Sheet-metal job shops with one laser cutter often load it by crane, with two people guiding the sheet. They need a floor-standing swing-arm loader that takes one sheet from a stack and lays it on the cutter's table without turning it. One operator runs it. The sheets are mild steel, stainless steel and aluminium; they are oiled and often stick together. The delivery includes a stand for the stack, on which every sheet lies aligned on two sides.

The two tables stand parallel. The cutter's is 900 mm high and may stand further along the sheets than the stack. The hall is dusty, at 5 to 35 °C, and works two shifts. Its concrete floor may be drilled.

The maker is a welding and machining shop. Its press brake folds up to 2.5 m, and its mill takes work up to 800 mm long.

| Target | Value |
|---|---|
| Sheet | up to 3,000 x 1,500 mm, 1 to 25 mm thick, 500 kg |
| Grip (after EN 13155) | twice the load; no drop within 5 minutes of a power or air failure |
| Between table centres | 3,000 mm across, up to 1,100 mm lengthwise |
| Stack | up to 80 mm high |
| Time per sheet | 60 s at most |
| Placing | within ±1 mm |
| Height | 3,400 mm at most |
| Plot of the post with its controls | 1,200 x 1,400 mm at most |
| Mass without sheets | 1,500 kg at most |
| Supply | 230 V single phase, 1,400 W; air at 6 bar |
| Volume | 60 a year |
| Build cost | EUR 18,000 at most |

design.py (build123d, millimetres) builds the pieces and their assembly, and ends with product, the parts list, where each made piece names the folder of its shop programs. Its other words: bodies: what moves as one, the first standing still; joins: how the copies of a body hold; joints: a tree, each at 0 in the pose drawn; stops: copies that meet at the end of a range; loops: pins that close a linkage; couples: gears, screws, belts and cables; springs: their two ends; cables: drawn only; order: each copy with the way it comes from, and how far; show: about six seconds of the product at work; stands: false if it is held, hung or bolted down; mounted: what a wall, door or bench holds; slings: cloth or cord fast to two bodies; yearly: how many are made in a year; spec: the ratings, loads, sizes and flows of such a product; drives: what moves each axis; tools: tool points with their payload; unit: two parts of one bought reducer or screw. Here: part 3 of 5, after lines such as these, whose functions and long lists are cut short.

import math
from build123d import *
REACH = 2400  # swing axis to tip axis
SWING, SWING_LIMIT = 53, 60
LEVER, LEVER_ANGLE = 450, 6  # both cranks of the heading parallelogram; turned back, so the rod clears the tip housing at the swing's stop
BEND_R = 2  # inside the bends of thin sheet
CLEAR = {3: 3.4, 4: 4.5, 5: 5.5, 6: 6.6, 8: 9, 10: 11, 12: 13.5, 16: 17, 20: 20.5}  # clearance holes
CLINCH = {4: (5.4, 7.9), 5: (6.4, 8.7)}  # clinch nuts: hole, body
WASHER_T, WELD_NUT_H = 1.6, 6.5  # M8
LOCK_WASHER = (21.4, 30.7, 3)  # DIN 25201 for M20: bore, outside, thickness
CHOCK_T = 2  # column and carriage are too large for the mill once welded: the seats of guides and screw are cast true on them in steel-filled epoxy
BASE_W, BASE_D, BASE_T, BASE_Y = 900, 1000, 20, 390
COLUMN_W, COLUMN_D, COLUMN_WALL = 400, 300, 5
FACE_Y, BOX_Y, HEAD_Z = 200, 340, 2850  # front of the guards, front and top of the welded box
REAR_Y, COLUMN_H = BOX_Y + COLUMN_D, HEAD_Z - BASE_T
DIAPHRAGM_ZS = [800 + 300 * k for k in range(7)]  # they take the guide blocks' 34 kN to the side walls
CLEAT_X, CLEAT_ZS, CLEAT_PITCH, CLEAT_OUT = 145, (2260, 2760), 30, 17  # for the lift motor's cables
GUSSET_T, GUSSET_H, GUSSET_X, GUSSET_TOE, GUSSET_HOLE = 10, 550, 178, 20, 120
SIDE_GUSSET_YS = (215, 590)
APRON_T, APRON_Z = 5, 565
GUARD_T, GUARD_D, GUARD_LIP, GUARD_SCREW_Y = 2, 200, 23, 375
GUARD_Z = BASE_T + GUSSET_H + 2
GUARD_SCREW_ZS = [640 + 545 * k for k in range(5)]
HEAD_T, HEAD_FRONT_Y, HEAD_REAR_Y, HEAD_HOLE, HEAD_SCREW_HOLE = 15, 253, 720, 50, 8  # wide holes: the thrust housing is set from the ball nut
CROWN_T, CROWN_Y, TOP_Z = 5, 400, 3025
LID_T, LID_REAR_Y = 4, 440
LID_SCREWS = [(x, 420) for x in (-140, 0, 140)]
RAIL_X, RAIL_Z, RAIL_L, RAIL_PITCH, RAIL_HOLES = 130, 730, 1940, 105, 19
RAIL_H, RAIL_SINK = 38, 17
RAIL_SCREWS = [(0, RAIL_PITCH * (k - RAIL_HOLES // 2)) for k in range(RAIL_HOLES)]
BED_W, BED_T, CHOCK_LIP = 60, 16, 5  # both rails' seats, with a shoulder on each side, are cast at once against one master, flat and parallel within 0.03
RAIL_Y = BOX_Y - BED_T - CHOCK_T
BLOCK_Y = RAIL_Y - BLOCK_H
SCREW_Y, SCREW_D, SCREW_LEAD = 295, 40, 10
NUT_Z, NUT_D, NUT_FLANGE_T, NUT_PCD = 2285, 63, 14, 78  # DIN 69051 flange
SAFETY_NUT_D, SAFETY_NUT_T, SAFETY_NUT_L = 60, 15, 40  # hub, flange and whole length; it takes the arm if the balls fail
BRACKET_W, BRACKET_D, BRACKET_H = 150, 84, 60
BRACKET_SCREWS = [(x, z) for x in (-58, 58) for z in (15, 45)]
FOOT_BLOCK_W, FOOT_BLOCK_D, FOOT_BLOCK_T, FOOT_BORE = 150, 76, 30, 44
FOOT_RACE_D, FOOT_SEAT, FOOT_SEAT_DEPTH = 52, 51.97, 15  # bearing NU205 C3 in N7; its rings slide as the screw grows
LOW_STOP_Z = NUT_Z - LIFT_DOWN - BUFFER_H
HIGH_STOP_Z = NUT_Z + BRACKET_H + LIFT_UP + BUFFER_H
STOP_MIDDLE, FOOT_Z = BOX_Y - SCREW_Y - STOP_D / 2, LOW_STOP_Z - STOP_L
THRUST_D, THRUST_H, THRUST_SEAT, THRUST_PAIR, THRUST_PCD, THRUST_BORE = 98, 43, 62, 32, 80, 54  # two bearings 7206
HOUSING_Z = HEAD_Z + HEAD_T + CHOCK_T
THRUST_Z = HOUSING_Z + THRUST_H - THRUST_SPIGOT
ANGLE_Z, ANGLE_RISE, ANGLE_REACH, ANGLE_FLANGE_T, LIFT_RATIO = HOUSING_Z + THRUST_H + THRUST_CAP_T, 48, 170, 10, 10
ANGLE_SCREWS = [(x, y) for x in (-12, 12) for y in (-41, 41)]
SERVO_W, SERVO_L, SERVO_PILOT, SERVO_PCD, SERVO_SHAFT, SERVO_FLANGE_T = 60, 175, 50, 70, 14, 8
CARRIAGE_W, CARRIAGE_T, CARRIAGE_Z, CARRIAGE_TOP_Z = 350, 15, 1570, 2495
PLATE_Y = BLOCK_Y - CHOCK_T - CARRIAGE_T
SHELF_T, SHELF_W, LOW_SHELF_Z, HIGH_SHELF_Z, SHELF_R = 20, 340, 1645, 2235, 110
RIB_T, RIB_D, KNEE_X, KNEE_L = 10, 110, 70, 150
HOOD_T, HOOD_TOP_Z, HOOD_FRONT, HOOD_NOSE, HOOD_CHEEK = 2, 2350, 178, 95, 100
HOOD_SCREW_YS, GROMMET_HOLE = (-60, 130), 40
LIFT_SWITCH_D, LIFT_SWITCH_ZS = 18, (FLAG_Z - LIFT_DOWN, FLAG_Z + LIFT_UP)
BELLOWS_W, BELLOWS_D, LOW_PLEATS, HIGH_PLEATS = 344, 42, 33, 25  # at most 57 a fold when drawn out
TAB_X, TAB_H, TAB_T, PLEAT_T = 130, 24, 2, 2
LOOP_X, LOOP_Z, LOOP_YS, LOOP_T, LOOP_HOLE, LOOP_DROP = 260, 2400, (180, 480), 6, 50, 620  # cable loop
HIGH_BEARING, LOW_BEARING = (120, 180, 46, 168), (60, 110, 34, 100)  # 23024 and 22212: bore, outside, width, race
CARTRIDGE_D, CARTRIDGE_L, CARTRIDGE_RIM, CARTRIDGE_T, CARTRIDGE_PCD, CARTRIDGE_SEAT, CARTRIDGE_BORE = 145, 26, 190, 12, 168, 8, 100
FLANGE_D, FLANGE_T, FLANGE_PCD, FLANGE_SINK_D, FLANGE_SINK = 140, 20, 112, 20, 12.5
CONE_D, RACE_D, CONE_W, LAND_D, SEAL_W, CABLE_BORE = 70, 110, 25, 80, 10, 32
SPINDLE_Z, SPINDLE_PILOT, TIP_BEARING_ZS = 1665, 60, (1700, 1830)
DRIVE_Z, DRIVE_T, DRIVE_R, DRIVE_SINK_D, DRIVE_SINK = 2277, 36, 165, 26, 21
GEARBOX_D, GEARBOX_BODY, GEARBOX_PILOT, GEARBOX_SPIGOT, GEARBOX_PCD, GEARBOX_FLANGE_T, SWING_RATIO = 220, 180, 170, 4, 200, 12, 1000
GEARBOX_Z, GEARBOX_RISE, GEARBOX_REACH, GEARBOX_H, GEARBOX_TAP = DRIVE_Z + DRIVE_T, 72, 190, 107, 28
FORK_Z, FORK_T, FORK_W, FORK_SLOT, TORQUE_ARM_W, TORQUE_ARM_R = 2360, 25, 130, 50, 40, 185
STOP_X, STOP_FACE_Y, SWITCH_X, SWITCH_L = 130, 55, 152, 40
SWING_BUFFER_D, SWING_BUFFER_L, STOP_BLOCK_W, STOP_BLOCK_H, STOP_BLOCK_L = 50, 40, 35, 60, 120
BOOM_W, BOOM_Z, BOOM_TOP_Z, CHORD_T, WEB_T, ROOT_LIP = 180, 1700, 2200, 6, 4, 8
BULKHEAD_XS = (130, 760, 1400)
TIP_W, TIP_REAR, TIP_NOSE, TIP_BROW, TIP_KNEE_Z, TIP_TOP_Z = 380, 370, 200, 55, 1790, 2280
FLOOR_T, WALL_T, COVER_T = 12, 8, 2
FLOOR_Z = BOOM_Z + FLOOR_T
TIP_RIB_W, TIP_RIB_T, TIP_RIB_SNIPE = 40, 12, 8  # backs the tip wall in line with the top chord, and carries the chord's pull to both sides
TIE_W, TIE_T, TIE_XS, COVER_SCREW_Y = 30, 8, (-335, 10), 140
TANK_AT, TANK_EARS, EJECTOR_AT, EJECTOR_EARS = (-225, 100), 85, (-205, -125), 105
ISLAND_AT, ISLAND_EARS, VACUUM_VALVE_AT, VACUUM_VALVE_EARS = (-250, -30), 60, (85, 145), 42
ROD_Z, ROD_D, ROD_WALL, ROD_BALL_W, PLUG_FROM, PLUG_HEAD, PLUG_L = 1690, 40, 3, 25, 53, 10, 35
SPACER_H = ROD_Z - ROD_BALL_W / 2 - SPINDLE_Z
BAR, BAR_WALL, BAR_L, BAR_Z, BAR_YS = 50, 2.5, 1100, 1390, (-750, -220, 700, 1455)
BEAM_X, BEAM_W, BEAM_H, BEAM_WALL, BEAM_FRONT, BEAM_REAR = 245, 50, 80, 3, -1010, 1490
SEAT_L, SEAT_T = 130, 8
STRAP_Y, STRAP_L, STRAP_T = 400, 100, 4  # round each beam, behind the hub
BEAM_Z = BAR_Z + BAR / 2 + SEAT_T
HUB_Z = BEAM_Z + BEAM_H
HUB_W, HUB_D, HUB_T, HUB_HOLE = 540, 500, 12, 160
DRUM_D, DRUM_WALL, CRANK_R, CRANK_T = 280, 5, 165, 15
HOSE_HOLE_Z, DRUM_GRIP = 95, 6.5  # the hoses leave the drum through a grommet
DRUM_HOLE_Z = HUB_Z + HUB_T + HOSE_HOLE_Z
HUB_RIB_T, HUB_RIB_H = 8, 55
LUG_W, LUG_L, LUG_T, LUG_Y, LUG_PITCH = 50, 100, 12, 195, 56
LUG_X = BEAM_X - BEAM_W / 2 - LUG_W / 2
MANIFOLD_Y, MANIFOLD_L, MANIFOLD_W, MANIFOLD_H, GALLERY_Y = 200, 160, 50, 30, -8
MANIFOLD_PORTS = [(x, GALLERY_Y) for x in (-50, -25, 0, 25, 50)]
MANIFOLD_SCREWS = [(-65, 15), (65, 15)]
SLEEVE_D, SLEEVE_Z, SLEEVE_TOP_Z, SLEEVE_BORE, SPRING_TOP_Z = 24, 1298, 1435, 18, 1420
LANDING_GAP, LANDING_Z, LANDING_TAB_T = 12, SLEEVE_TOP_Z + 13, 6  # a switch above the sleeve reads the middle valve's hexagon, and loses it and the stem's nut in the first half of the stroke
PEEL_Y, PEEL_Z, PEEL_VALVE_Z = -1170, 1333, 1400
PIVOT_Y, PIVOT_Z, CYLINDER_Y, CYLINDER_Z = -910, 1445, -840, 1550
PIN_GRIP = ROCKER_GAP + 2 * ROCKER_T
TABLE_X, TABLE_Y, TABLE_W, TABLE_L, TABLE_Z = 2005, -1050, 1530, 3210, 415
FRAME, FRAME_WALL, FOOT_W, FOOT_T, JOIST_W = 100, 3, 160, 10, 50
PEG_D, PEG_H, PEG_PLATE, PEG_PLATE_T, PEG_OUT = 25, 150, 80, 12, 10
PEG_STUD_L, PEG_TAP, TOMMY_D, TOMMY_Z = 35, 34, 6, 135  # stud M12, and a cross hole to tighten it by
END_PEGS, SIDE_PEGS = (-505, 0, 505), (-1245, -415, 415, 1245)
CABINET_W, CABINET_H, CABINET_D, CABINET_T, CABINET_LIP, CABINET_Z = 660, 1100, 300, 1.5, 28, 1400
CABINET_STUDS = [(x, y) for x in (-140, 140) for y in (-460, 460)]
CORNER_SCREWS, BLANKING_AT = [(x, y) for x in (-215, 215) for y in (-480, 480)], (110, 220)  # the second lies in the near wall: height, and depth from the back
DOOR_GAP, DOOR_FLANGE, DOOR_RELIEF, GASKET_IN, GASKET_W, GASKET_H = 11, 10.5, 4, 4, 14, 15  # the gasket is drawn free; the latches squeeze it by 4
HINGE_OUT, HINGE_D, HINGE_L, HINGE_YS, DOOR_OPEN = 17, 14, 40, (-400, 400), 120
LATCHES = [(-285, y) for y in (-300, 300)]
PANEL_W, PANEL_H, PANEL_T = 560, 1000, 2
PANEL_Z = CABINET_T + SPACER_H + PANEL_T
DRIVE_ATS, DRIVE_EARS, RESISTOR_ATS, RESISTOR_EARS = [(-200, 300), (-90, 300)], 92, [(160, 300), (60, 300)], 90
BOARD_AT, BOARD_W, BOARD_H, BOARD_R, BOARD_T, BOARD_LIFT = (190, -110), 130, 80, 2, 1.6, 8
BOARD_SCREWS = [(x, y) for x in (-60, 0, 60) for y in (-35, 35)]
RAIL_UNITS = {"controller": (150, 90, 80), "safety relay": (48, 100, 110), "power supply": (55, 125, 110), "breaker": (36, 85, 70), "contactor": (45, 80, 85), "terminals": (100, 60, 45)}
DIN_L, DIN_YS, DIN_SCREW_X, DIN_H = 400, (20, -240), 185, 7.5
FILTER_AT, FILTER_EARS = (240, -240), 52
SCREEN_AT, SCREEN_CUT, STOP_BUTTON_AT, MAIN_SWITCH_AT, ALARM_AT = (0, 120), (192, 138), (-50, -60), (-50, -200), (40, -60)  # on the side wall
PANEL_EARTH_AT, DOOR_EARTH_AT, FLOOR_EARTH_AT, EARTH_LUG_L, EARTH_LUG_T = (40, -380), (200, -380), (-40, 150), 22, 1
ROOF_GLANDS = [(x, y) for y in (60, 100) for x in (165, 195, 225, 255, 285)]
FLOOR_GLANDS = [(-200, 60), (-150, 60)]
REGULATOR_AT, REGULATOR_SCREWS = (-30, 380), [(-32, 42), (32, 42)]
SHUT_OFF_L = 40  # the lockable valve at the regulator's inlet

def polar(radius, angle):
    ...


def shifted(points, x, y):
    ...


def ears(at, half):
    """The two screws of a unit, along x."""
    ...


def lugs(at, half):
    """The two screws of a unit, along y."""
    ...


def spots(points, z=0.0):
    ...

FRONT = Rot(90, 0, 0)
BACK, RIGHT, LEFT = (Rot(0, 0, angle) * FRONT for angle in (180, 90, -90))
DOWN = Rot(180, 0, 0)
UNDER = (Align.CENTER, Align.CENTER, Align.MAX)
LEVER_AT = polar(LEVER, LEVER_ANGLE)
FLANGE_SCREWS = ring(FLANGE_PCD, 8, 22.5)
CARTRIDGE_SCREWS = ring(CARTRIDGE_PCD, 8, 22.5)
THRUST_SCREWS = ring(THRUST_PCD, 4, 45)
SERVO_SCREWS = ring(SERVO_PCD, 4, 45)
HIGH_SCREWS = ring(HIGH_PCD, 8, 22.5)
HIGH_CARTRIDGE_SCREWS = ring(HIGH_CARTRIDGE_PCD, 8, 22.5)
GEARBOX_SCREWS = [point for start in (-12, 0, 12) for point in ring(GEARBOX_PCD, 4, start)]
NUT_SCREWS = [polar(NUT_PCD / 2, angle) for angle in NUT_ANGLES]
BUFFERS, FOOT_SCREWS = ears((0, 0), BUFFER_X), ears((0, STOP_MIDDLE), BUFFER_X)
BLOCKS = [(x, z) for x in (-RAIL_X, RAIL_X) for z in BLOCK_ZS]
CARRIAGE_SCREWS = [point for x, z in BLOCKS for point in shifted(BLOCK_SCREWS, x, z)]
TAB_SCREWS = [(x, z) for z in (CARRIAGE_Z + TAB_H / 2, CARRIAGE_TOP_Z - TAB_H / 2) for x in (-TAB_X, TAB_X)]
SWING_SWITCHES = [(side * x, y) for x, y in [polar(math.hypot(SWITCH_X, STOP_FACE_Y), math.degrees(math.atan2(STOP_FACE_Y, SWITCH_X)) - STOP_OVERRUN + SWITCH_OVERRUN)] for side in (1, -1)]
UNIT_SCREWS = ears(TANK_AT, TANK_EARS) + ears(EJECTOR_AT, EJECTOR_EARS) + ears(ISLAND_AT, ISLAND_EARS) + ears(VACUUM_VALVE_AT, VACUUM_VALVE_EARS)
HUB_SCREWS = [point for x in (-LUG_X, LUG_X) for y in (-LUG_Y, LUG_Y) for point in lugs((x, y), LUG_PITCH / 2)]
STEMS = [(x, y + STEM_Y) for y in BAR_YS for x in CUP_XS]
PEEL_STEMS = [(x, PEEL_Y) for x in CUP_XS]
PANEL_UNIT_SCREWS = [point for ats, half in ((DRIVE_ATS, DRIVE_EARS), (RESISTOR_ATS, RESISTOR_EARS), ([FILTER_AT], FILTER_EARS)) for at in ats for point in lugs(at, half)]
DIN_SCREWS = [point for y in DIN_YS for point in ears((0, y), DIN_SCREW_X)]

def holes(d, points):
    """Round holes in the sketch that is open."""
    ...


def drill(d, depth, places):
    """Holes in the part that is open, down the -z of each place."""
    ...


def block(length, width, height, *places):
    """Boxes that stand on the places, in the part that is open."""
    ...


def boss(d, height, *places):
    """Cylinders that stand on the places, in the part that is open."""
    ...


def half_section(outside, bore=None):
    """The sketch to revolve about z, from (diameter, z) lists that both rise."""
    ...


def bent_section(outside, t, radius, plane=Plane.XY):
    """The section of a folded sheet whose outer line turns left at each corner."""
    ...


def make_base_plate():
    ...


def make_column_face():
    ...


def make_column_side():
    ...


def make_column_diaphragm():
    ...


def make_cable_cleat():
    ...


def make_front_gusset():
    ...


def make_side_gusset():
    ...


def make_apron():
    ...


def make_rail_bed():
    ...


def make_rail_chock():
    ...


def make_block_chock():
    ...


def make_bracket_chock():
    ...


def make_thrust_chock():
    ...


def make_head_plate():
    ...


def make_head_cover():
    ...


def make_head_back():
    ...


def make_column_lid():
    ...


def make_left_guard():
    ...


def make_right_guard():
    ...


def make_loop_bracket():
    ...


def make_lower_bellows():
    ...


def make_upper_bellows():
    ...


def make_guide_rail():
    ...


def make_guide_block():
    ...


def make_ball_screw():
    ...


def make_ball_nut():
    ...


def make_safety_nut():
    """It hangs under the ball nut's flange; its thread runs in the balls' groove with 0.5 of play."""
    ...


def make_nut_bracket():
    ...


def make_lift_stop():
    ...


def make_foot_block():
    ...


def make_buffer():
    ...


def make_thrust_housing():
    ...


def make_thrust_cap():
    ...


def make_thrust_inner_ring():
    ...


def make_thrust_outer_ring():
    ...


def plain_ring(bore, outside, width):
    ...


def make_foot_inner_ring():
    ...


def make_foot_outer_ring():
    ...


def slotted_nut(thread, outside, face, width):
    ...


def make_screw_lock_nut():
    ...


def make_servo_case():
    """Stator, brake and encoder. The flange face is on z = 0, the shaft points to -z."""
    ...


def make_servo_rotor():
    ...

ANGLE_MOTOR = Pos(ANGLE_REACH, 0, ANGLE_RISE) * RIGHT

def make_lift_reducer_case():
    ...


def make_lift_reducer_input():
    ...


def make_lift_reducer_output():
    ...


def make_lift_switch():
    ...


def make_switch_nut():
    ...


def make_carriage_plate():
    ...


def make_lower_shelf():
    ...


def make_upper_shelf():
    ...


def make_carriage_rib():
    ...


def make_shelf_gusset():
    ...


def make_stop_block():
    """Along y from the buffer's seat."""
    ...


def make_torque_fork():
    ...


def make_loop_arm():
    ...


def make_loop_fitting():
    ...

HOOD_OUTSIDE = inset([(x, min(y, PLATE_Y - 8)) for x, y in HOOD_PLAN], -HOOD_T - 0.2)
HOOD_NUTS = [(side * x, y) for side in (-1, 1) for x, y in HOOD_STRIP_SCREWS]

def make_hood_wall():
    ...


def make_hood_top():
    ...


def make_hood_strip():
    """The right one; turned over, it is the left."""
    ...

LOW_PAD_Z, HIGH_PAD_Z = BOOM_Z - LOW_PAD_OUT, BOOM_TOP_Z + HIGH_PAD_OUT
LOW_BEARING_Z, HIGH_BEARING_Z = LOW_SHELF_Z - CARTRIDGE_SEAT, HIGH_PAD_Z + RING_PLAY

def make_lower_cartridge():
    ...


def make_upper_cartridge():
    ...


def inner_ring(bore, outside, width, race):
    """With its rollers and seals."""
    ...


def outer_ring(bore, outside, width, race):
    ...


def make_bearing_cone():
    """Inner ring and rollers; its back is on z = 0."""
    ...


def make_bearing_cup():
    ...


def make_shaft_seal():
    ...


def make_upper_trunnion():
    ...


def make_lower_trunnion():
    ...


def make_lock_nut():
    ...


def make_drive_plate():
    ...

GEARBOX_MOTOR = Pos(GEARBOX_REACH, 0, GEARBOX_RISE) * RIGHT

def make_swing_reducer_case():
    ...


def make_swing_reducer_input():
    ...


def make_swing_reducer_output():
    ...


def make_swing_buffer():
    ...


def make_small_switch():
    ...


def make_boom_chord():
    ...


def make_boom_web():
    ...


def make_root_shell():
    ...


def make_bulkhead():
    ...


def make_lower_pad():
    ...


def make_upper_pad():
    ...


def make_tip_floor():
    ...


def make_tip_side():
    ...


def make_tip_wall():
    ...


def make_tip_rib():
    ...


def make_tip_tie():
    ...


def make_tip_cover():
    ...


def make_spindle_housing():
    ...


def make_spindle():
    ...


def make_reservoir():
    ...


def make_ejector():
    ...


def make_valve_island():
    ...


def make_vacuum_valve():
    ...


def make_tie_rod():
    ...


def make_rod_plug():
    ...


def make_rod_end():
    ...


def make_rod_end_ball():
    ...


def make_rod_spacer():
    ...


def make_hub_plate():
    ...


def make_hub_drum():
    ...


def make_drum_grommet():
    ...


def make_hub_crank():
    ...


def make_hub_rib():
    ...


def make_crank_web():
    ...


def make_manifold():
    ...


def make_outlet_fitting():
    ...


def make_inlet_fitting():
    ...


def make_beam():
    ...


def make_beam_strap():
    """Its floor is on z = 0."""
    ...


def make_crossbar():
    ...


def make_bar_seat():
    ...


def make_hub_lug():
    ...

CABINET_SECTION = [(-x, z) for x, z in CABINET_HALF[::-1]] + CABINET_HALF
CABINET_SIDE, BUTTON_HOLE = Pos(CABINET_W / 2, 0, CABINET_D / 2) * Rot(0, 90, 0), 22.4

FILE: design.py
NEAR_WALL = Pos(-CABINET_W / 2, *BLANKING_AT) * Rot(0, -90, 0)


def make_cabinet_shell():
    with BuildPart() as part:
        extrude(bent_section(CABINET_SECTION, CABINET_T, BEND_R, Plane.XZ), CABINET_H / 2, both=True)
        drill(CLEAR[10], CABINET_T, spots(CABINET_STUDS, CABINET_T))
        drill(CLEAR[8], CABINET_T, spots(CORNER_SCREWS, CABINET_T))
        drill(CLINCH[5][0], CABINET_T, [NEAR_WALL])
        with BuildSketch(Plane(CABINET_SIDE)):
            with Locations(*shifted(REGULATOR_SCREWS, *REGULATOR_AT)):
                Circle(CLINCH[5][0] / 2)
            with Locations(STOP_BUTTON_AT, MAIN_SWITCH_AT, ALARM_AT):
                Circle(BUTTON_HOLE / 2)
            with Locations(SCREEN_AT):
                Rectangle(*SCREEN_CUT)
        extrude(amount=-CABINET_T, mode=Mode.SUBTRACT)
    return part.part


def cabinet_end(glands):
    with BuildSketch() as sketch:
        RectangleRounded(CABINET_W, CABINET_D, BEND_R + CABINET_T, align=(Align.CENTER, Align.MIN))
        holes(16.2, glands)
    return sketch.sketch


def make_cabinet_roof():
    with BuildPart() as part:
        extrude(cabinet_end(ROOF_GLANDS), CABINET_T)
    return part.part


def make_cabinet_floor():
    with BuildPart() as part:
        extrude(cabinet_end(FLOOR_GLANDS), CABINET_T)
        drill(6, CABINET_T, [Pos(*FLOOR_EARTH_AT, CABINET_T)])
    return part.part


def make_cabinet_sill():
    with BuildPart() as part:
        with BuildSketch():
            Rectangle(CABINET_W - 2 * CABINET_LIP, CABINET_LIP)
        extrude(amount=CABINET_T)
    return part.part


DOOR_W, DOOR_H = CABINET_W, CABINET_H + 2 * CABINET_T


def make_cabinet_door():
    """A tray whose outer face is on z = 0."""
    section = lambda size: [(size / 2, -DOOR_FLANGE), (size / 2, 0), (-size / 2, 0), (-size / 2, -DOOR_FLANGE)]
    with BuildPart() as part:
        extrude(bent_section(section(DOOR_W), CABINET_T, BEND_R, Plane.XZ), DOOR_H / 2 - DOOR_RELIEF, both=True)
        extrude(bent_section(section(DOOR_H), CABINET_T, BEND_R, Plane.YZ), DOOR_W / 2 - DOOR_RELIEF, both=True)
        drill(BUTTON_HOLE, CABINET_T, spots(LATCHES))
        drill(6, CABINET_T, spots([DOOR_EARTH_AT]))
    return part.part


def make_door_gasket():
    with BuildPart() as part:
        with BuildSketch():
            RectangleRounded(CABINET_W - 2 * GASKET_IN, CABINET_H - 2 * GASKET_IN, GASKET_W + 2)
            RectangleRounded(CABINET_W - 2 * (GASKET_IN + GASKET_W), CABINET_H - 2 * (GASKET_IN + GASKET_W), 2, mode=Mode.SUBTRACT)
        extrude(amount=GASKET_H)
    return part.part


def hinge_tooth(start):
    """Half of what the door's travel leaves of a ring, from an angle."""
    span = 180 - DOOR_OPEN / 2
    with BuildSketch() as sketch:
        Circle(HINGE_D / 2 - 0.5)
        Polygon((0, 0), *[polar(HINGE_D, start + span * k / 2) for k in range(3)], align=None, mode=Mode.INTERSECT)
    return sketch.sketch


def make_hinge_pin_half():
    with BuildPart() as part:
        boss(HINGE_D, HINGE_L, DOWN)
        block(HINGE_OUT, 9, HINGE_L, (HINGE_OUT / 2, -9, -HINGE_L))
        extrude(hinge_tooth(180 + DOOR_OPEN / 2), 3.5, dir=(0, 0, 1))
        boss(8, HINGE_L - 5, (0, 0, 0))
    return part.part


def make_hinge_socket_half():
    with BuildPart() as part:
        boss(HINGE_D, HINGE_L - 4, (0, 0, 4))
        block(HINGE_OUT, 7, HINGE_L - 4, (HINGE_OUT / 2, 4.5, 4))
        extrude(hinge_tooth(0), 4, dir=(0, 0, 1))
        drill(8.1, HINGE_L - 4, [DOWN])
    return part.part


LATCH_GRIP, LATCH_SQUARE, TONGUE_T = DOOR_GAP + 2 * CABINET_T, 8, 3


def make_latch_housing():
    with BuildPart() as part:
        revolve(half_section([(22, 0.1 - LATCH_GRIP), (22, 0), (28, 0), (28, 3), (26, 4)], [(12.1, 0.1 - LATCH_GRIP), (12.1, 4)]))
    return part.part


def make_latch_knob():
    """A wing on a spindle with a square end."""
    with BuildPart() as part:
        revolve(half_section([(12, -LATCH_GRIP), (12, 4.1), (24, 4.1), (24, 12)]))
        block(8, 48, 20, (0, 0, 8))
        block(LATCH_SQUARE, LATCH_SQUARE, TONGUE_T - 0.2, Pos(0, 0, -LATCH_GRIP) * DOWN)
        drill(5, 14, [Pos(0, 0, 0.2 - LATCH_GRIP - TONGUE_T) * DOWN])
    return part.part


def make_latch_tongue():
    """It lies behind the cabinet's lip; its two wings draw the door in against the gasket."""
    back = [(-14, -5), (-6, 0), (6, 0), (14, -5)]
    with BuildPart() as part:
        with BuildSketch(Plane.YZ.offset(9)):
            Polygon(*shifted(back, 0, -LATCH_GRIP - TONGUE_T), *shifted(back, 0, -LATCH_GRIP)[::-1], align=None)
        extrude(amount=-35)
        with Locations((0, 0, -LATCH_GRIP)):
            Box(LATCH_SQUARE + 0.1, LATCH_SQUARE + 0.1, TONGUE_T, align=UNDER, mode=Mode.SUBTRACT)
    return part.part


def make_mounting_panel():
    with BuildPart() as part:
        with BuildSketch():
            RectangleRounded(PANEL_W, PANEL_H, 5)
            holes(CLEAR[8], CABINET_STUDS + CORNER_SCREWS)
            holes(CLINCH[4][0], PANEL_UNIT_SCREWS + DIN_SCREWS)
            holes(4.2, shifted(BOARD_SCREWS, *BOARD_AT))
            holes(6, [PANEL_EARTH_AT])
        extrude(amount=PANEL_T)
    return part.part


def make_panel_spacer():
    return plain_ring(8.4, 18, SPACER_H)


def screwed_unit(width, half, depth):
    """A case between two screw ears."""
    with BuildPart() as part:
        block(width, 2 * half + 14, 3, (0, 0, 0))
        block(width, 2 * half - 16, depth, (0, 0, 0))
        drill(CLEAR[4], 3, spots(lugs((0, 0), half), 3))
    return part.part


def make_servo_drive():
    with BuildPart() as part:
        add(screwed_unit(70, DRIVE_EARS, 160))
        with Locations(*[(30, 0, z) for z in range(15, 150, 12)]):
            Box(16, 2 * DRIVE_EARS, 7, mode=Mode.SUBTRACT)  # heat sink
        block(14, 55, 14, (-22, -40, 160), (-22, 35, 160))  # motor and mains terminals
        block(12, 30, 10, (5, -45, 160), (5, 0, 160), (5, 45, 160))  # encoder, control and safe torque off sockets
    return part.part


def make_braking_resistor():
    return screwed_unit(60, RESISTOR_EARS, 30)


def make_mains_filter():
    return screwed_unit(52, FILTER_EARS, 45)


def make_din_rail():
    """Top-hat rail 35 x 7.5, EN 60715."""
    half = [(13.5, 0), (13.5, DIN_H - 1), (17.5, DIN_H - 1), (17.5, DIN_H), (12.5, DIN_H), (12.5, 1)]
    with BuildPart() as part:
        with BuildSketch(Plane.YZ):
            Polygon(*half, *[(-y, z) for y, z in half[::-1]], align=None)
        extrude(amount=DIN_L / 2, both=True)
        drill(CLEAR[4], 1, spots(ears((0, 0), DIN_SCREW_X), 1))
    return part.part


def rail_unit(width, height, depth):
    """A stepped case with terminals above and below, and two catches for a top-hat rail."""
    catch = [(17.5, 0), (17.5, -1), (16.9, -1), (17.5, -4), (18.7, -4), (18.7, 0)]
    with BuildPart() as part:
        block(width, height, depth - 20, (0, 0, 0))
        block(width, height - 40, depth, (0, 0, 0))
        with BuildSketch(Plane.YZ):
            Polygon(*catch, align=None)
            mirror(about=Plane.YZ)
        extrude(amount=width / 2 - 2, both=True)
        count = int(width // 12)
        drill(5, 4, [Pos((k - (count - 1) / 2) * 11, y, depth - 20) for k in range(count) for y in (10 - height / 2, height / 2 - 10)])
    return part.part


def make_controller():
    return rail_unit(*RAIL_UNITS["controller"])


def make_safety_relay():
    return rail_unit(*RAIL_UNITS["safety relay"])


def make_power_supply():
    return rail_unit(*RAIL_UNITS["power supply"])


def make_breaker():
    return rail_unit(*RAIL_UNITS["breaker"])


def make_contactor():
    return rail_unit(*RAIL_UNITS["contactor"])


def make_terminal_block():
    return rail_unit(*RAIL_UNITS["terminals"])


def make_output_board():
    with BuildPart() as part:
        with BuildSketch():
            RectangleRounded(BOARD_W, BOARD_H, BOARD_R)
            holes(3.2, BOARD_SCREWS)
        extrude(amount=BOARD_T)
    return part.part


def make_standoff():
    return plain_ring(3, 4.2, BOARD_LIFT + PANEL_T)


def make_touch_panel():
    w, h = SCREEN_CUT
    with BuildPart() as part:
        with BuildSketch():
            RectangleRounded(w + 12, h + 12, 4)
        extrude(amount=6)
        block(w - 0.4, h - 0.4, 32, DOWN)
        with BuildSketch(Plane.YZ):
            Polygon((h / 2 - 1, -CABINET_T), (h / 2 - 1, -8), (h / 2 - 0.2, -8), (h / 2 + 0.5, -CABINET_T), align=None)  # spring catches
            mirror(about=Plane.YZ)
        extrude(amount=40, both=True)
        with Locations((0, 0, 6)):
            Box(154, 86, 1, align=UNDER, mode=Mode.SUBTRACT)
    return part.part


def make_stop_button():
    with BuildPart() as part:
        revolve(half_section([(20, -45), (20, -14), (22, -14), (22, 0), (30, 0), (30, 10), (22, 12), (22, 20), (40, 22), (40, 30), (26, 36)]))
    return part.part


def make_alarm():
    with BuildPart() as part:
        revolve(half_section([(20, -45), (20, -14), (22, -14), (22, 0), (29, 0), (29, 12), (24, 18)]))
    return part.part


def make_main_switch():
    with BuildPart() as part:
        revolve(half_section([(20, -60), (20, -14), (22, -14), (22, 0), (56, 0), (56, 10), (40, 14)]))
        block(12, 50, 18, (0, 0, 14))
    return part.part


def make_ring_nut():
    return slotted_nut(22, 32, 26, 7)


def make_earth_lug():
    with BuildPart() as part:
        with BuildSketch():
            Circle(6)
            Rectangle(EARTH_LUG_L - 8, 5, align=(Align.MIN, Align.CENTER))
            holes(6.4, [(0, 0)])
        extrude(amount=EARTH_LUG_T)
        boss(5.6, 10, Pos(EARTH_LUG_L, 0, 3) * LEFT)
    return part.part


def make_gland():
    with BuildPart() as part:
        with BuildSketch():
            RegularPolygon(9.5, 6, major_radius=False)
        extrude(amount=3.5)
        revolve(half_section([(16, -8), (16, 3.5), (15.2, 3.5), (15.2, 5.5), (21.2, 5.5), (21.2, 19), (14, 25)]))
        drill(10, 33, [Pos(0, 0, 25)])
    return part.part


def make_gland_nut():
    return hex_nut(16, 20, 5)


def make_air_regulator():
    """Its bracket is on z = 0; the bowl hangs toward -y."""
    with BuildPart() as part:
        block(80, 80, 3, (0, 10, 0))
        block(40, 60, 100, (0, 0, 0))
        block(64, 56, 64, (0, 0, 40))
        boss(52, 95, Pos(0, -28, 72) * FRONT)
        boss(40, 45, Pos(0, 28, 72) * BACK)
        boss(42, 22, (0, 0, 104))  # gauge
        valve = Pos(-32 - SHUT_OFF_L / 2, 0, 72)
        block(SHUT_OFF_L, 50, 56, valve * Pos(0, 0, -28))  # shut-off valve
        boss(16, 30, valve * Pos(0, -25, 0) * FRONT)  # its silencer
        boss(32, 6, valve * Pos(0, 0, 28))
        block(36, 8, 18, valve * Pos(0, 0, 34))  # its handle
        drill(7, 8, [valve * Pos(10, -4, 43) * FRONT])  # for a padlock
        boss(20, 18, Pos(32, 0, 72) * RIGHT, Pos(-32 - SHUT_OFF_L, 0, 72) * LEFT)  # ports G1/2
        drill(CLEAR[5], 3, spots(REGULATOR_SCREWS, 3))
    return part.part


# Standard parts

CAP_HEADS = {4: (7, 3), 5: (8.5, 4), 6: (10, 5), 8: (13, 6), 10: (16, 8), 12: (18, 10), 16: (24, 14), 20: (30, 17)}  # head, socket
BUTTON_HEADS = {3: (5.6, 2.4, 2), 5: (9.5, 2.75, 3), 8: (14, 4.4, 5)}  # head, height, socket


def cap_screw(d, length):
    head, socket = CAP_HEADS[d]
    with BuildPart() as part:
        revolve(half_section([(d - 1.2, -length), (d, 0.6 - length), (d, 0), (head, 0), (head, d * 0.9), (head - d * 0.18, d)]))
        with BuildSketch(Plane.XY.offset(d)):
            RegularPolygon(socket / 2, 6, major_radius=False)
        extrude(amount=-d * 0.55, mode=Mode.SUBTRACT)
    return part.part


def button_screw(d, length):
    head, height, socket = BUTTON_HEADS[d]
    with BuildPart() as part:
        revolve(half_section([(d - 1, -length), (d, 0.5 - length), (d, 0), (head, 0), (head, height * 0.2), (head * 0.8, height * 0.7), (socket * 1.3, height)]))
        with BuildSketch(Plane.XY.offset(height)):
            RegularPolygon(socket / 2, 6, major_radius=False)
        extrude(amount=-height * 0.6, mode=Mode.SUBTRACT)
    return part.part


def hex_nut(d, flats, height):
    with BuildPart() as part:
        with BuildSketch():
            RegularPolygon(flats / 2, 6, major_radius=False)
            holes(d, [(0, 0)])
        extrude(amount=height)
    return part.part


def hex_screw(d, flats, head, length):
    """Threaded up to its head."""
    with BuildPart() as part:
        with BuildSketch():
            RegularPolygon(flats / 2, 6, major_radius=False)
        extrude(amount=head)
        revolve(half_section([(d - 1.2, -length), (d, 0.6 - length), (d, 0)]))
    return part.part


def stud(d, length):
    with BuildPart() as part:
        revolve(half_section([(d, 0), (d, length - 0.6), (d - 1.2, length)]))
    return part.part


def weld_stud(length):
    """M8, type PT, with its flange."""
    with BuildPart() as part:
        revolve(half_section([(9, 0), (9, 1), (8, 1), (8, length - 0.6), (6.8, length)]))
    return part.part


def make_pin_stud():
    with BuildPart() as part:
        revolve(half_section([(10.8, -PEG_STUD_L), (12, 0.6 - PEG_STUD_L), (12, 0)]))
        with BuildSketch():
            RegularPolygon(3, 6, major_radius=False)
        extrude(amount=-13, mode=Mode.SUBTRACT)
    return part.part


def clinch_nut(d):
    shank, body = CLINCH[d]
    with BuildPart() as part:
        revolve(half_section([(shank, -0.9), (shank, 0), (body, 0), (body, 2)], [(d, -0.9), (d, 2)]))
    return part.part


# Where the groups stand

BOOM_ANGLE = SWING - 90
TIP_X, TIP_Y = polar(REACH, BOOM_ANGLE)
BOOM = Rot(0, 0, BOOM_ANGLE)
HEAD = BOOM * Pos(REACH, 0, 0)
TIP = Pos(TIP_X, TIP_Y, 0)
ROD = Pos(*LEVER_AT, ROD_Z) * BOOM
ROD_ENDS = [ROD, ROD * Pos(REACH, 0, 0) * Rot(0, 0, 180)]
ROD_PINS = [Pos(*LEVER_AT), TIP * Pos(*LEVER_AT)]
ROD_NUTS = [pin * Pos(0, 0, z) * DOWN for pin, z in zip(ROD_PINS, (LOW_SHELF_Z, SPINDLE_Z - CRANK_T))]
SCREW = Pos(0, SCREW_Y, 0)
LIFT_DRIVE, SWING_DRIVE = SCREW * Pos(0, 0, ANGLE_Z), Pos(0, 0, GEARBOX_Z)
MOTORS = [LIFT_DRIVE * ANGLE_MOTOR, SWING_DRIVE * GEARBOX_MOTOR]
FOOT = SCREW * Pos(0, 0, FOOT_Z)
STOPS = [SCREW * Pos(0, 0, LOW_STOP_Z), SCREW * Pos(0, 0, HIGH_STOP_Z) * Rot(0, 180, 0)]
CARTRIDGES = [Pos(0, 0, LOW_SHELF_Z) * DOWN, Pos(0, 0, HIGH_SHELF_Z + SHELF_T)]
TRUNNIONS = [BOOM * Pos(0, 0, LOW_PAD_Z) * DOWN, BOOM * Pos(0, 0, HIGH_PAD_Z)]
BEARINGS = [HEAD * Pos(0, 0, TIP_BEARING_ZS[0]), HEAD * Pos(0, 0, TIP_BEARING_ZS[1]) * DOWN]
SWING_STOPS = ears((0, STOP_FACE_Y + SWING_BUFFER_L), STOP_X)
FORK_SIDES = [Pos(0, TORQUE_ARM_R, FORK_Z + FORK_T / 2) * way for way in (LEFT, RIGHT)]
LIFT_SWITCHES = [Pos(COLUMN_W / 2 + GUARD_T, PLATE_Y + CARRIAGE_T / 2, z) * RIGHT for z in LIFT_SWITCH_ZS]
SIDES = (-BEAM_X, BEAM_X)
CYLINDERS = [TIP * Pos(x, CYLINDER_Y, CYLINDER_Z) * FRONT for x in SIDES]
PEEL_PINS = [TIP * Pos(x, y, z) * way * Pos(0, 0, -PIN_GRIP / 2) for y, z in ((PIVOT_Y, PIVOT_Z), (CYLINDER_Y, CYLINDER_Z), (PEEL_Y, CYLINDER_Z)) for x, way in zip(SIDES, (LEFT, RIGHT))]
VALVES = [TIP * place for place in spots(STEMS, SLEEVE_TOP_Z + 6) + spots(PEEL_STEMS, PEEL_VALVE_Z)]
LANDING = TIP * Pos(LANDING_GAP + SWITCH_L, STEMS[4][1], LANDING_Z)
MANIFOLD = TIP * Pos(0, MANIFOLD_Y, HUB_Z + HUB_T)
TABLE = Pos(TABLE_X, TABLE_Y, 0)
RAIL_OUT_X, RAIL_OUT_Y = (TABLE_W - FRAME) / 2, (TABLE_L - FRAME) / 2
LEGS = [(x, y) for x in (-RAIL_OUT_X, RAIL_OUT_X) for y in (-RAIL_OUT_Y, 0, RAIL_OUT_Y)]
PEG_X, PEG_Y = -RAIL_OUT_X - PEG_OUT, -RAIL_OUT_Y - PEG_OUT
PEGS = [(x, PEG_Y) for x in END_PEGS] + [(PEG_X, y) for y in SIDE_PEGS]
CABINET = Pos(0, REAR_Y, CABINET_Z) * BACK
PANEL = CABINET * Pos(0, 0, PANEL_Z)
DOOR = CABINET * Pos(0, 0, CABINET_D + DOOR_GAP + CABINET_T)
HINGES = [Pos(-CABINET_W / 2 - HINGE_OUT, REAR_Y + CABINET_D + 1, CABINET_Z + y) for y in HINGE_YS]
ROOF, CABINET_FLOOR = Pos(0, REAR_Y, CABINET_Z + CABINET_H / 2), Pos(0, REAR_Y, CABINET_Z - CABINET_H / 2 - CABINET_T)
GLANDS = [ROOF * place for place in spots(ROOF_GLANDS, CABINET_T)] + [CABINET_FLOOR * place * DOWN for place in spots(FLOOR_GLANDS)]
REGULATOR, SCREEN, STOP_BUTTON, MAIN_SWITCH, ALARM = (CABINET * CABINET_SIDE * Pos(*at) for at in (REGULATOR_AT, SCREEN_AT, STOP_BUTTON_AT, MAIN_SWITCH_AT, ALARM_AT))
EARTH_STUDS = [PANEL * Pos(*PANEL_EARTH_AT, -PANEL_T), DOOR * Pos(*DOOR_EARTH_AT) * DOWN, CABINET_FLOOR * Pos(*FLOOR_EARTH_AT) * Rot(0, 0, -90)]
EARTH_LUGS = [EARTH_STUDS[0] * Pos(0, 0, PANEL_T + k * EARTH_LUG_T) * Rot(0, 0, turn) for k, turn in enumerate((0, 180, 270))] + [place * Pos(0, 0, CABINET_T) for place in EARTH_STUDS[1:]]
ON_RAIL = {name: PANEL * Pos(x, DIN_YS[row], DIN_H) for name, x, row in (("controller", -90, 0), ("safety relay", 30, 0), ("power supply", 110, 0), ("terminals", -110, 1), ("contactor", 20, 1), ("breaker", 110, 1))}


def each(piece, places):
    return [place * piece for place in places]


def on(frames, points, z=0.0, way=Rot()):
    """Places at the points of each frame."""
    return [frame * place * way for frame in frames for place in spots(points, z)]


if __name__ == "__main__":
    m12x35, m8x25, m5x10 = cap_screw(12, 35), cap_screw(8, 25), button_screw(5, 10)
    m8_nut, m8_washer, weld_nut = hex_nut(8, 13, 6.8), plain_ring(8.4, 16, WASHER_T), hex_nut(8, 14, WELD_NUT_H)
    rail_faces = [Pos(x, RAIL_Y, RAIL_Z + RAIL_L / 2) * FRONT for x in (-RAIL_X, RAIL_X)]
    plate_face = Pos(0, PLATE_Y, 0) * FRONT
    walls = ((-1, LEFT), (1, RIGHT))
    assembly = Compound(children=[
        Pos(0, BASE_Y, 0) * make_base_plate(),  # Base plate-1
        *each(make_column_face(), [Pos(0, y, BASE_T) * FRONT for y in (BOX_Y + COLUMN_WALL, REAR_Y)]),  # Column face
        *each(make_column_side(), [Pos(x, BOX_Y, BASE_T) * RIGHT for x in (-COLUMN_W / 2, COLUMN_W / 2 - COLUMN_WALL)]),  # Column side
        *each(make_column_diaphragm(), [Pos(0, BOX_Y + COLUMN_D / 2, z) for z in DIAPHRAGM_ZS]),  # Column diaphragm
        *each(make_cable_cleat(), [Pos(CLEAT_X, REAR_Y, z) * BACK for z in CLEAT_ZS]),  # Cable cleat
        *each(make_front_gusset(), [Pos(x, BOX_Y, BASE_T) * LEFT for x in (-GUSSET_X, GUSSET_X + GUSSET_T)]),  # Front gusset
        *each(make_side_gusset(), [Pos(side * x, y + GUSSET_T * (side > 0), BASE_T) * way for x, y in zip((GUSSET_X + GUSSET_T, COLUMN_W / 2), SIDE_GUSSET_YS) for side, way in ((-1, BACK), (1, FRONT))]),  # Side gusset
        *each(make_side_gusset(), [Pos(x, REAR_Y, BASE_T) * RIGHT for x in (-GUSSET_X - GUSSET_T, GUSSET_X)]),  # Side gusset
        Pos(0, PLATE_Y + APRON_T, BASE_T) * FRONT * make_apron(),  # Apron-1
        *each(make_rail_bed(), on(rail_faces, [(0, 0)], -BED_T - CHOCK_T)),  # Rail bed
        *each(make_rail_chock(), rail_faces),  # Rail chock
        SCREW * Pos(0, 0, HEAD_Z) * make_head_plate(),  # Head plate-1
        Pos(0, CROWN_Y, TOP_Z) * make_head_cover(),  # Head cover-1

        Pos(0, HEAD_REAR_Y, HEAD_Z + HEAD_T) * FRONT * make_head_back(),  # Head back-1
        Pos(LOOP_X, LOOP_YS[1], LOOP_Z) * make_loop_bracket(),  # Loop bracket-1
        *each(make_guide_rail(), rail_faces),  # Guide rail
        *each(m12x35, on(rail_faces, RAIL_SCREWS, RAIL_H - RAIL_SINK)),  # Rail screw
        *each(make_guide_block(), [Pos(x, RAIL_Y, z) * FRONT for x, z in BLOCKS]),  # Guide block
        *each(make_block_chock(), [Pos(x, BLOCK_Y, z) * FRONT for x, z in BLOCKS]),  # Block chock
        Pos(0, BLOCK_Y, NUT_Z + BRACKET_H / 2) * FRONT * make_bracket_chock(),  # Bracket chock-1
        SCREW * make_ball_screw(),  # Ball screw-1
        SCREW * Pos(0, 0, NUT_Z) * make_ball_nut(),  # Ball nut-1
        SCREW * Pos(0, 0, NUT_Z - NUT_FLANGE_T) * make_safety_nut(),  # Safety nut-1
        SCREW * Pos(0, 0, NUT_Z) * make_nut_bracket(),  # Nut bracket-1
        *each(cap_screw(8, 45), on([SCREW], NUT_SCREWS, NUT_Z - NUT_FLANGE_T - SAFETY_NUT_T, DOWN)),  # Nut screw
        *each(make_lift_stop(), on(STOPS, BUFFERS)),  # Lift stop
        *each(make_buffer(), on(STOPS, BUFFERS)),  # Buffer
        FOOT * make_foot_block(),  # Foot block-1
        *each(m8_washer, on([FOOT], FOOT_SCREWS, -FOOT_BLOCK_T, DOWN)),  # Foot block washer
        *each(cap_screw(8, 45), on([FOOT], FOOT_SCREWS, -FOOT_BLOCK_T - WASHER_T, DOWN)),  # Foot block screw
        FOOT * Pos(0, 0, -FOOT_SEAT_DEPTH) * make_foot_inner_ring(),  # Foot bearing inner ring-1
        FOOT * Pos(0, 0, -FOOT_SEAT_DEPTH) * make_foot_outer_ring(),  # Foot bearing outer ring-1
        SCREW * Pos(0, 0, HEAD_Z + HEAD_T) * make_thrust_chock(),  # Thrust chock-1
        SCREW * Pos(0, 0, HOUSING_Z) * make_thrust_housing(),  # Thrust housing-1
        SCREW * Pos(0, 0, THRUST_Z - THRUST_PAIR) * make_thrust_inner_ring(),  # Thrust bearing inner ring-1
        SCREW * Pos(0, 0, THRUST_Z - THRUST_PAIR) * make_thrust_outer_ring(),  # Thrust bearing outer ring-1
        SCREW * Pos(0, 0, THRUST_Z) * make_screw_lock_nut(),  # Screw lock nut-1
        SCREW * Pos(0, 0, HOUSING_Z + THRUST_H) * make_thrust_cap(),  # Thrust cap-1
        *each(plain_ring(6.4, 12, WASHER_T), on([SCREW], THRUST_SCREWS, HEAD_Z, DOWN)),  # Thrust washer
        *each(cap_screw(6, 70), on([SCREW], THRUST_SCREWS, HEAD_Z - WASHER_T, DOWN)),  # Thrust screw
        LIFT_DRIVE * make_lift_reducer_case(),  # Lift reducer case-1
        LIFT_DRIVE * make_lift_reducer_output(),  # Lift reducer output-1
        MOTORS[0] * make_lift_reducer_input(),  # Lift reducer input-1
        *each(cap_screw(6, 20), on([LIFT_DRIVE], ANGLE_SCREWS, ANGLE_FLANGE_T)),  # Lift reducer screw
        *each(make_servo_case(), MOTORS),  # Servo motor case
        *each(make_servo_rotor(), MOTORS),  # Servo motor rotor
        *each(cap_screw(5, 20), on(MOTORS, SERVO_SCREWS, SERVO_FLANGE_T)),  # Servo screw
        Pos(-COLUMN_W / 2 - GUARD_T, FACE_Y, GUARD_Z) * make_left_guard(),  # Left guard-1
        Pos(COLUMN_W / 2 + GUARD_T, FACE_Y, GUARD_Z) * make_right_guard(),  # Right guard-1
        *each(m5x10, [Pos(side * (COLUMN_W / 2 + GUARD_T), GUARD_SCREW_Y, z) * way for side, way in walls for z in GUARD_SCREW_ZS]),  # Guard screw
        *each(make_lift_switch(), LIFT_SWITCHES),  # Lift limit switch
        *each(make_switch_nut(), [place * Pos(0, 0, -GUARD_T) * DOWN for place in LIFT_SWITCHES]),  # Switch nut
        Pos(0, FACE_Y, TOP_Z) * make_column_lid(),  # Column lid-1
        *each(m5x10, spots(LID_SCREWS + ears((0, FACE_Y + BELLOWS_D / 2), TAB_X), TOP_Z + LID_T)),  # Lid screw
        Pos(0, FACE_Y, APRON_Z) * make_lower_bellows(),  # Lower bellows-1
        Pos(0, FACE_Y, CARRIAGE_TOP_Z) * make_upper_bellows(),  # Upper bellows-1
        *each(m5x10, on([plate_face], TAB_SCREWS + ears((0, APRON_Z - TAB_H / 2), TAB_X), TAB_T)),  # Bellows screw
        *each(make_loop_fitting(), [Pos(LOOP_X, y, LOOP_Z) for y in LOOP_YS]),  # Loop fitting
        *each(hex_nut(LOOP_HOLE, 60, 7), [Pos(LOOP_X, y, LOOP_Z + LOOP_T) for y in LOOP_YS]),  # Loop fitting nut

        Pos(0, PLATE_Y + CARRIAGE_T, CARRIAGE_Z) * FRONT * make_carriage_plate(),  # Carriage plate-1
        Pos(0, 0, LOW_SHELF_Z) * make_lower_shelf(),  # Lower shelf-1
        Pos(0, 0, HIGH_SHELF_Z) * make_upper_shelf(),  # Upper shelf-1
        *each(make_carriage_rib(), [Pos(x + RIB_T / 2, PLATE_Y, LOW_SHELF_Z + SHELF_T) * LEFT for x in (-RAIL_X, RAIL_X)]),  # Carriage rib
        *each(make_shelf_gusset(), [Pos(x + RIB_T / 2, PLATE_Y, LOW_SHELF_Z) * LEFT for x in (-KNEE_X, KNEE_X)]),  # Shelf gusset
        Pos(0, 0, LOOP_Z) * make_loop_arm(),  # Loop arm-1
        *each(make_stop_block(), spots(SWING_STOPS, HIGH_SHELF_Z + SHELF_T)),  # Stop block
        Pos(0, 0, FORK_Z) * make_torque_fork(),  # Torque fork-1
        *each(cap_screw(12, 30), on([plate_face], CARRIAGE_SCREWS)),  # Block screw
        *each(m12x35, on([plate_face], shifted(BRACKET_SCREWS, 0, NUT_Z))),  # Bracket screw
        CARTRIDGES[0] * make_lower_cartridge(),  # Lower cartridge-1
        CARTRIDGES[1] * make_upper_cartridge(),  # Upper cartridge-1
        *each(m8x25, on(CARTRIDGES[:1], CARTRIDGE_SCREWS, CARTRIDGE_T) + on(CARTRIDGES[1:], HIGH_CARTRIDGE_SCREWS, CARTRIDGE_T) + on([HEAD], CARTRIDGE_SCREWS, FLOOR_Z + CARTRIDGE_T)),  # Cartridge screw
        Pos(0, 0, LOW_BEARING_Z) * outer_ring(*LOW_BEARING),  # Lower bearing outer ring-1
        Pos(0, 0, LOW_BEARING_Z) * inner_ring(*LOW_BEARING),  # Lower bearing inner ring-1
        Pos(0, 0, HIGH_BEARING_Z) * outer_ring(*HIGH_BEARING),  # Upper bearing outer ring-1
        Pos(0, 0, HIGH_BEARING_Z) * inner_ring(*HIGH_BEARING),  # Upper bearing inner ring-1
        TRUNNIONS[0] * make_lower_trunnion(),  # Lower trunnion-1
        *each(cap_screw(12, 25), on(TRUNNIONS[:1], FLANGE_SCREWS, FLANGE_T - FLANGE_SINK)),  # Trunnion screw
        TRUNNIONS[1] * make_upper_trunnion(),  # Upper trunnion-1
        BOOM * Pos(0, 0, DRIVE_Z) * make_drive_plate(),  # Drive plate-1
        *each(cap_screw(16, 100), on([BOOM], HIGH_SCREWS, GEARBOX_Z - DRIVE_SINK)),  # Drive screw
        SWING_DRIVE * make_swing_reducer_case(),  # Swing reducer case-1
        SWING_DRIVE * BOOM * make_swing_reducer_output(),  # Swing reducer output-1
        MOTORS[1] * make_swing_reducer_input(),  # Swing reducer input-1
        *each(cap_screw(10, 30), on([SWING_DRIVE * BOOM], GEARBOX_SCREWS, GEARBOX_FLANGE_T)),  # Swing reducer screw
        *each(hex_screw(12, 18, 7.5, 60), on(FORK_SIDES, [(0, 0)], TORQUE_ARM_W / 2 + 60)),  # Fork screw
        *each(hex_nut(12, 18, 6), on(FORK_SIDES, [(0, 0)], FORK_W / 2)),  # Fork lock nut
        *each(make_swing_buffer(), on([Pos()], SWING_STOPS, DRIVE_Z + DRIVE_T / 2, FRONT)),  # Swing buffer
        *each(make_small_switch(), spots(SWING_SWITCHES, HIGH_SHELF_Z)),  # Swing limit switch
        Pos(0, 0, HIGH_SHELF_Z) * make_hood_wall(),  # Hood wall-1
        Pos(0, 0, HOOD_TOP_Z - HOOD_T) * make_hood_top(),  # Hood top-1
        *each(make_hood_strip(), [Pos(0, 0, HOOD_TOP_Z + HOOD_T) * Rot(0, 180, 0), Pos(0, 0, HOOD_TOP_Z)]),  # Hood strip
        *each(clinch_nut(5), on([Pos()], HOOD_NUTS, HOOD_TOP_Z - HOOD_T, DOWN)),  # Hood clinch nut
        *each(m5x10, spots(HOOD_NUTS, HOOD_TOP_Z + HOOD_T)),  # Hood strip screw
        *each(m5x10, [Pos(side * HOOD_OUTSIDE[-1][0], y, HIGH_SHELF_Z + SHELF_T / 2) * way for side, way in walls for y in HOOD_SCREW_YS]),  # Hood screw

        *each(make_boom_chord(), [BOOM * Pos(0, 0, z) for z in (BOOM_Z, BOOM_TOP_Z - CHORD_T)]),  # Boom chord
        TRUNNIONS[0] * make_lower_pad(),  # Lower pad-1
        TRUNNIONS[1] * make_upper_pad(),  # Upper pad-1
        *each(make_boom_web(), [BOOM * Pos(0, y, BOOM_Z + CHORD_T) * FRONT for y in (WEB_T - BOOM_W / 2, BOOM_W / 2)]),  # Boom web
        BOOM * Pos(0, 0, BOOM_Z + CHORD_T) * make_root_shell(),  # Root shell-1
        *each(make_bulkhead(), [BOOM * Pos(x, 0, (BOOM_Z + BOOM_TOP_Z) / 2) * RIGHT for x in BULKHEAD_XS]),  # Bulkhead
        HEAD * Pos(0, 0, BOOM_Z) * make_tip_floor(),  # Tip floor-1
        HEAD * Pos(-TIP_REAR, 0, FLOOR_Z) * RIGHT * make_tip_wall(),  # Tip wall-1
        HEAD * Pos(WALL_T - TIP_REAR, 0, BOOM_TOP_Z - (CHORD_T + TIP_RIB_T) / 2) * make_tip_rib(),  # Tip rib-1
        *each(make_tip_side(), [HEAD * Pos(0, y, FLOOR_Z) * FRONT for y in (WEB_T - TIP_W / 2, TIP_W / 2)]),  # Tip side
        *each(make_tip_tie(), [HEAD * Pos(x, 0, TIP_TOP_Z - COVER_T - TIE_T) for x in TIE_XS]),  # Tip tie
        HEAD * Pos(0, 0, TIP_TOP_Z) * make_tip_cover(),  # Tip cover-1
        *each(m5x10, on([HEAD], [point for x in TIE_XS for point in lugs((x, 0), COVER_SCREW_Y)], TIP_TOP_Z) + on([HEAD], lugs((TIP_NOSE, 0), COVER_SCREW_Y), BOOM_Z + FLOOR_T / 2, RIGHT)),  # Cover screw
        HEAD * Pos(0, 0, FLOOR_Z) * make_spindle_housing(),  # Spindle housing-1
        *each(make_bearing_cup(), BEARINGS),  # Bearing cup
        *each(make_bearing_cone(), BEARINGS),  # Bearing cone
        BEARINGS[0] * Pos(0, 0, -SEAL_W - 2) * make_shaft_seal(),  # Shaft seal-1
        HEAD * Pos(*TANK_AT, FLOOR_Z) * make_reservoir(),  # Vacuum reservoir-1
        HEAD * Pos(*EJECTOR_AT, FLOOR_Z) * make_ejector(),  # Ejector-1
        HEAD * Pos(*ISLAND_AT, FLOOR_Z) * make_valve_island(),  # Valve island-1
        HEAD * Pos(*VACUUM_VALVE_AT, FLOOR_Z) * make_vacuum_valve(),  # Vacuum valve-1
        *each(cap_screw(6, 16), on([HEAD], UNIT_SCREWS, FLOOR_Z + 6)),  # Unit screw

        ROD * Pos(PLUG_FROM + PLUG_HEAD, 0, 0) * RIGHT * make_tie_rod(),  # Tie rod-1
        *each(make_rod_plug(), [end * Pos(PLUG_FROM, 0, 0) * RIGHT for end in ROD_ENDS]),  # Rod plug
        *each(make_rod_end(), ROD_ENDS),  # Rod end
        *each(make_rod_end_ball(), ROD_ENDS),  # Rod end ball
        *each(hex_nut(20, 30, 10), [end * Pos(PLUG_FROM, 0, 0) * LEFT for end in ROD_ENDS]),  # Jam nut
        *each(make_rod_spacer(), on(ROD_PINS, [(0, 0)], SPINDLE_Z)),  # Rod spacer
        *each(cap_screw(20, 80), on(ROD_PINS, [(0, 0)], ROD_Z + ROD_BALL_W / 2)),  # Rod bolt
        *each(plain_ring(*LOCK_WASHER), ROD_NUTS),  # Rod lock washer
        *each(hex_nut(20, 30, 18), on(ROD_NUTS, [(0, 0)], LOCK_WASHER[2])),  # Rod nut

        TIP * Pos(0, 0, SPINDLE_Z) * make_spindle(),  # Spindle-1
        TIP * Pos(0, 0, TIP_BEARING_ZS[1]) * make_lock_nut(),  # Lock nut-1
        TIP * Pos(0, 0, SPINDLE_Z - CRANK_T) * make_hub_crank(),  # Hub crank-1
        TIP * Pos(0, 0, HUB_Z + HUB_T) * make_hub_drum(),  # Hub drum-1
        TIP * Pos(DRUM_GRIP - DRUM_D / 2, 0, DRUM_HOLE_Z) * LEFT * make_drum_grommet(),  # Drum grommet-1
        TIP * Pos(0, 0, HUB_Z) * make_hub_plate(),  # Hub plate-1
        *each(make_hub_rib(), [TIP * Pos(0, y, HUB_Z + HUB_T) * way for y, way in ((-DRUM_D / 2, FRONT), (DRUM_D / 2, BACK))]),  # Hub rib
        TIP * Rot(0, 0, LEVER_ANGLE) * Pos(0, HUB_RIB_T / 2, HUB_Z + HUB_T) * FRONT * make_crank_web(),  # Crank web-1
        *each(m12x35, on([TIP], FLANGE_SCREWS, SPINDLE_Z - CRANK_T, DOWN)),  # Spindle screw
        MANIFOLD * make_manifold(),  # Manifold-1
        *each(cap_screw(6, 40), on([MANIFOLD], MANIFOLD_SCREWS, MANIFOLD_H)),  # Manifold screw
        *each(make_outlet_fitting(), on([MANIFOLD], MANIFOLD_PORTS, MANIFOLD_H)),  # Outlet fitting
        MANIFOLD * Pos(-MANIFOLD_L / 2, GALLERY_Y, MANIFOLD_H / 2) * LEFT * make_inlet_fitting(),  # Inlet fitting-1
        *each(make_beam(), [TIP * Pos(x, BEAM_FRONT, BEAM_Z + BEAM_H / 2) for x in SIDES]),  # Beam
        *each(make_beam_strap(), on([TIP], ears((0, STRAP_Y), BEAM_X), BEAM_Z)),  # Beam strap
        *each(make_bar_seat(), on([TIP], [(x, y) for y in BAR_YS for x in SIDES], BEAM_Z - SEAT_T)),  # Bar seat
        *each(make_crossbar(), on([TIP], [(0, y) for y in BAR_YS], BAR_Z)),  # Crossbar
        *each(make_hub_lug(), [TIP * Pos(x, y, HUB_Z - LUG_T) * Rot(0, 0, turn) for x, turn in ((-LUG_X, 180), (LUG_X, 0)) for y in (-LUG_Y, LUG_Y)]),  # Hub lug
        *each(cap_screw(12, 25), on([TIP], HUB_SCREWS, HUB_Z + HUB_T)),  # Hub screw
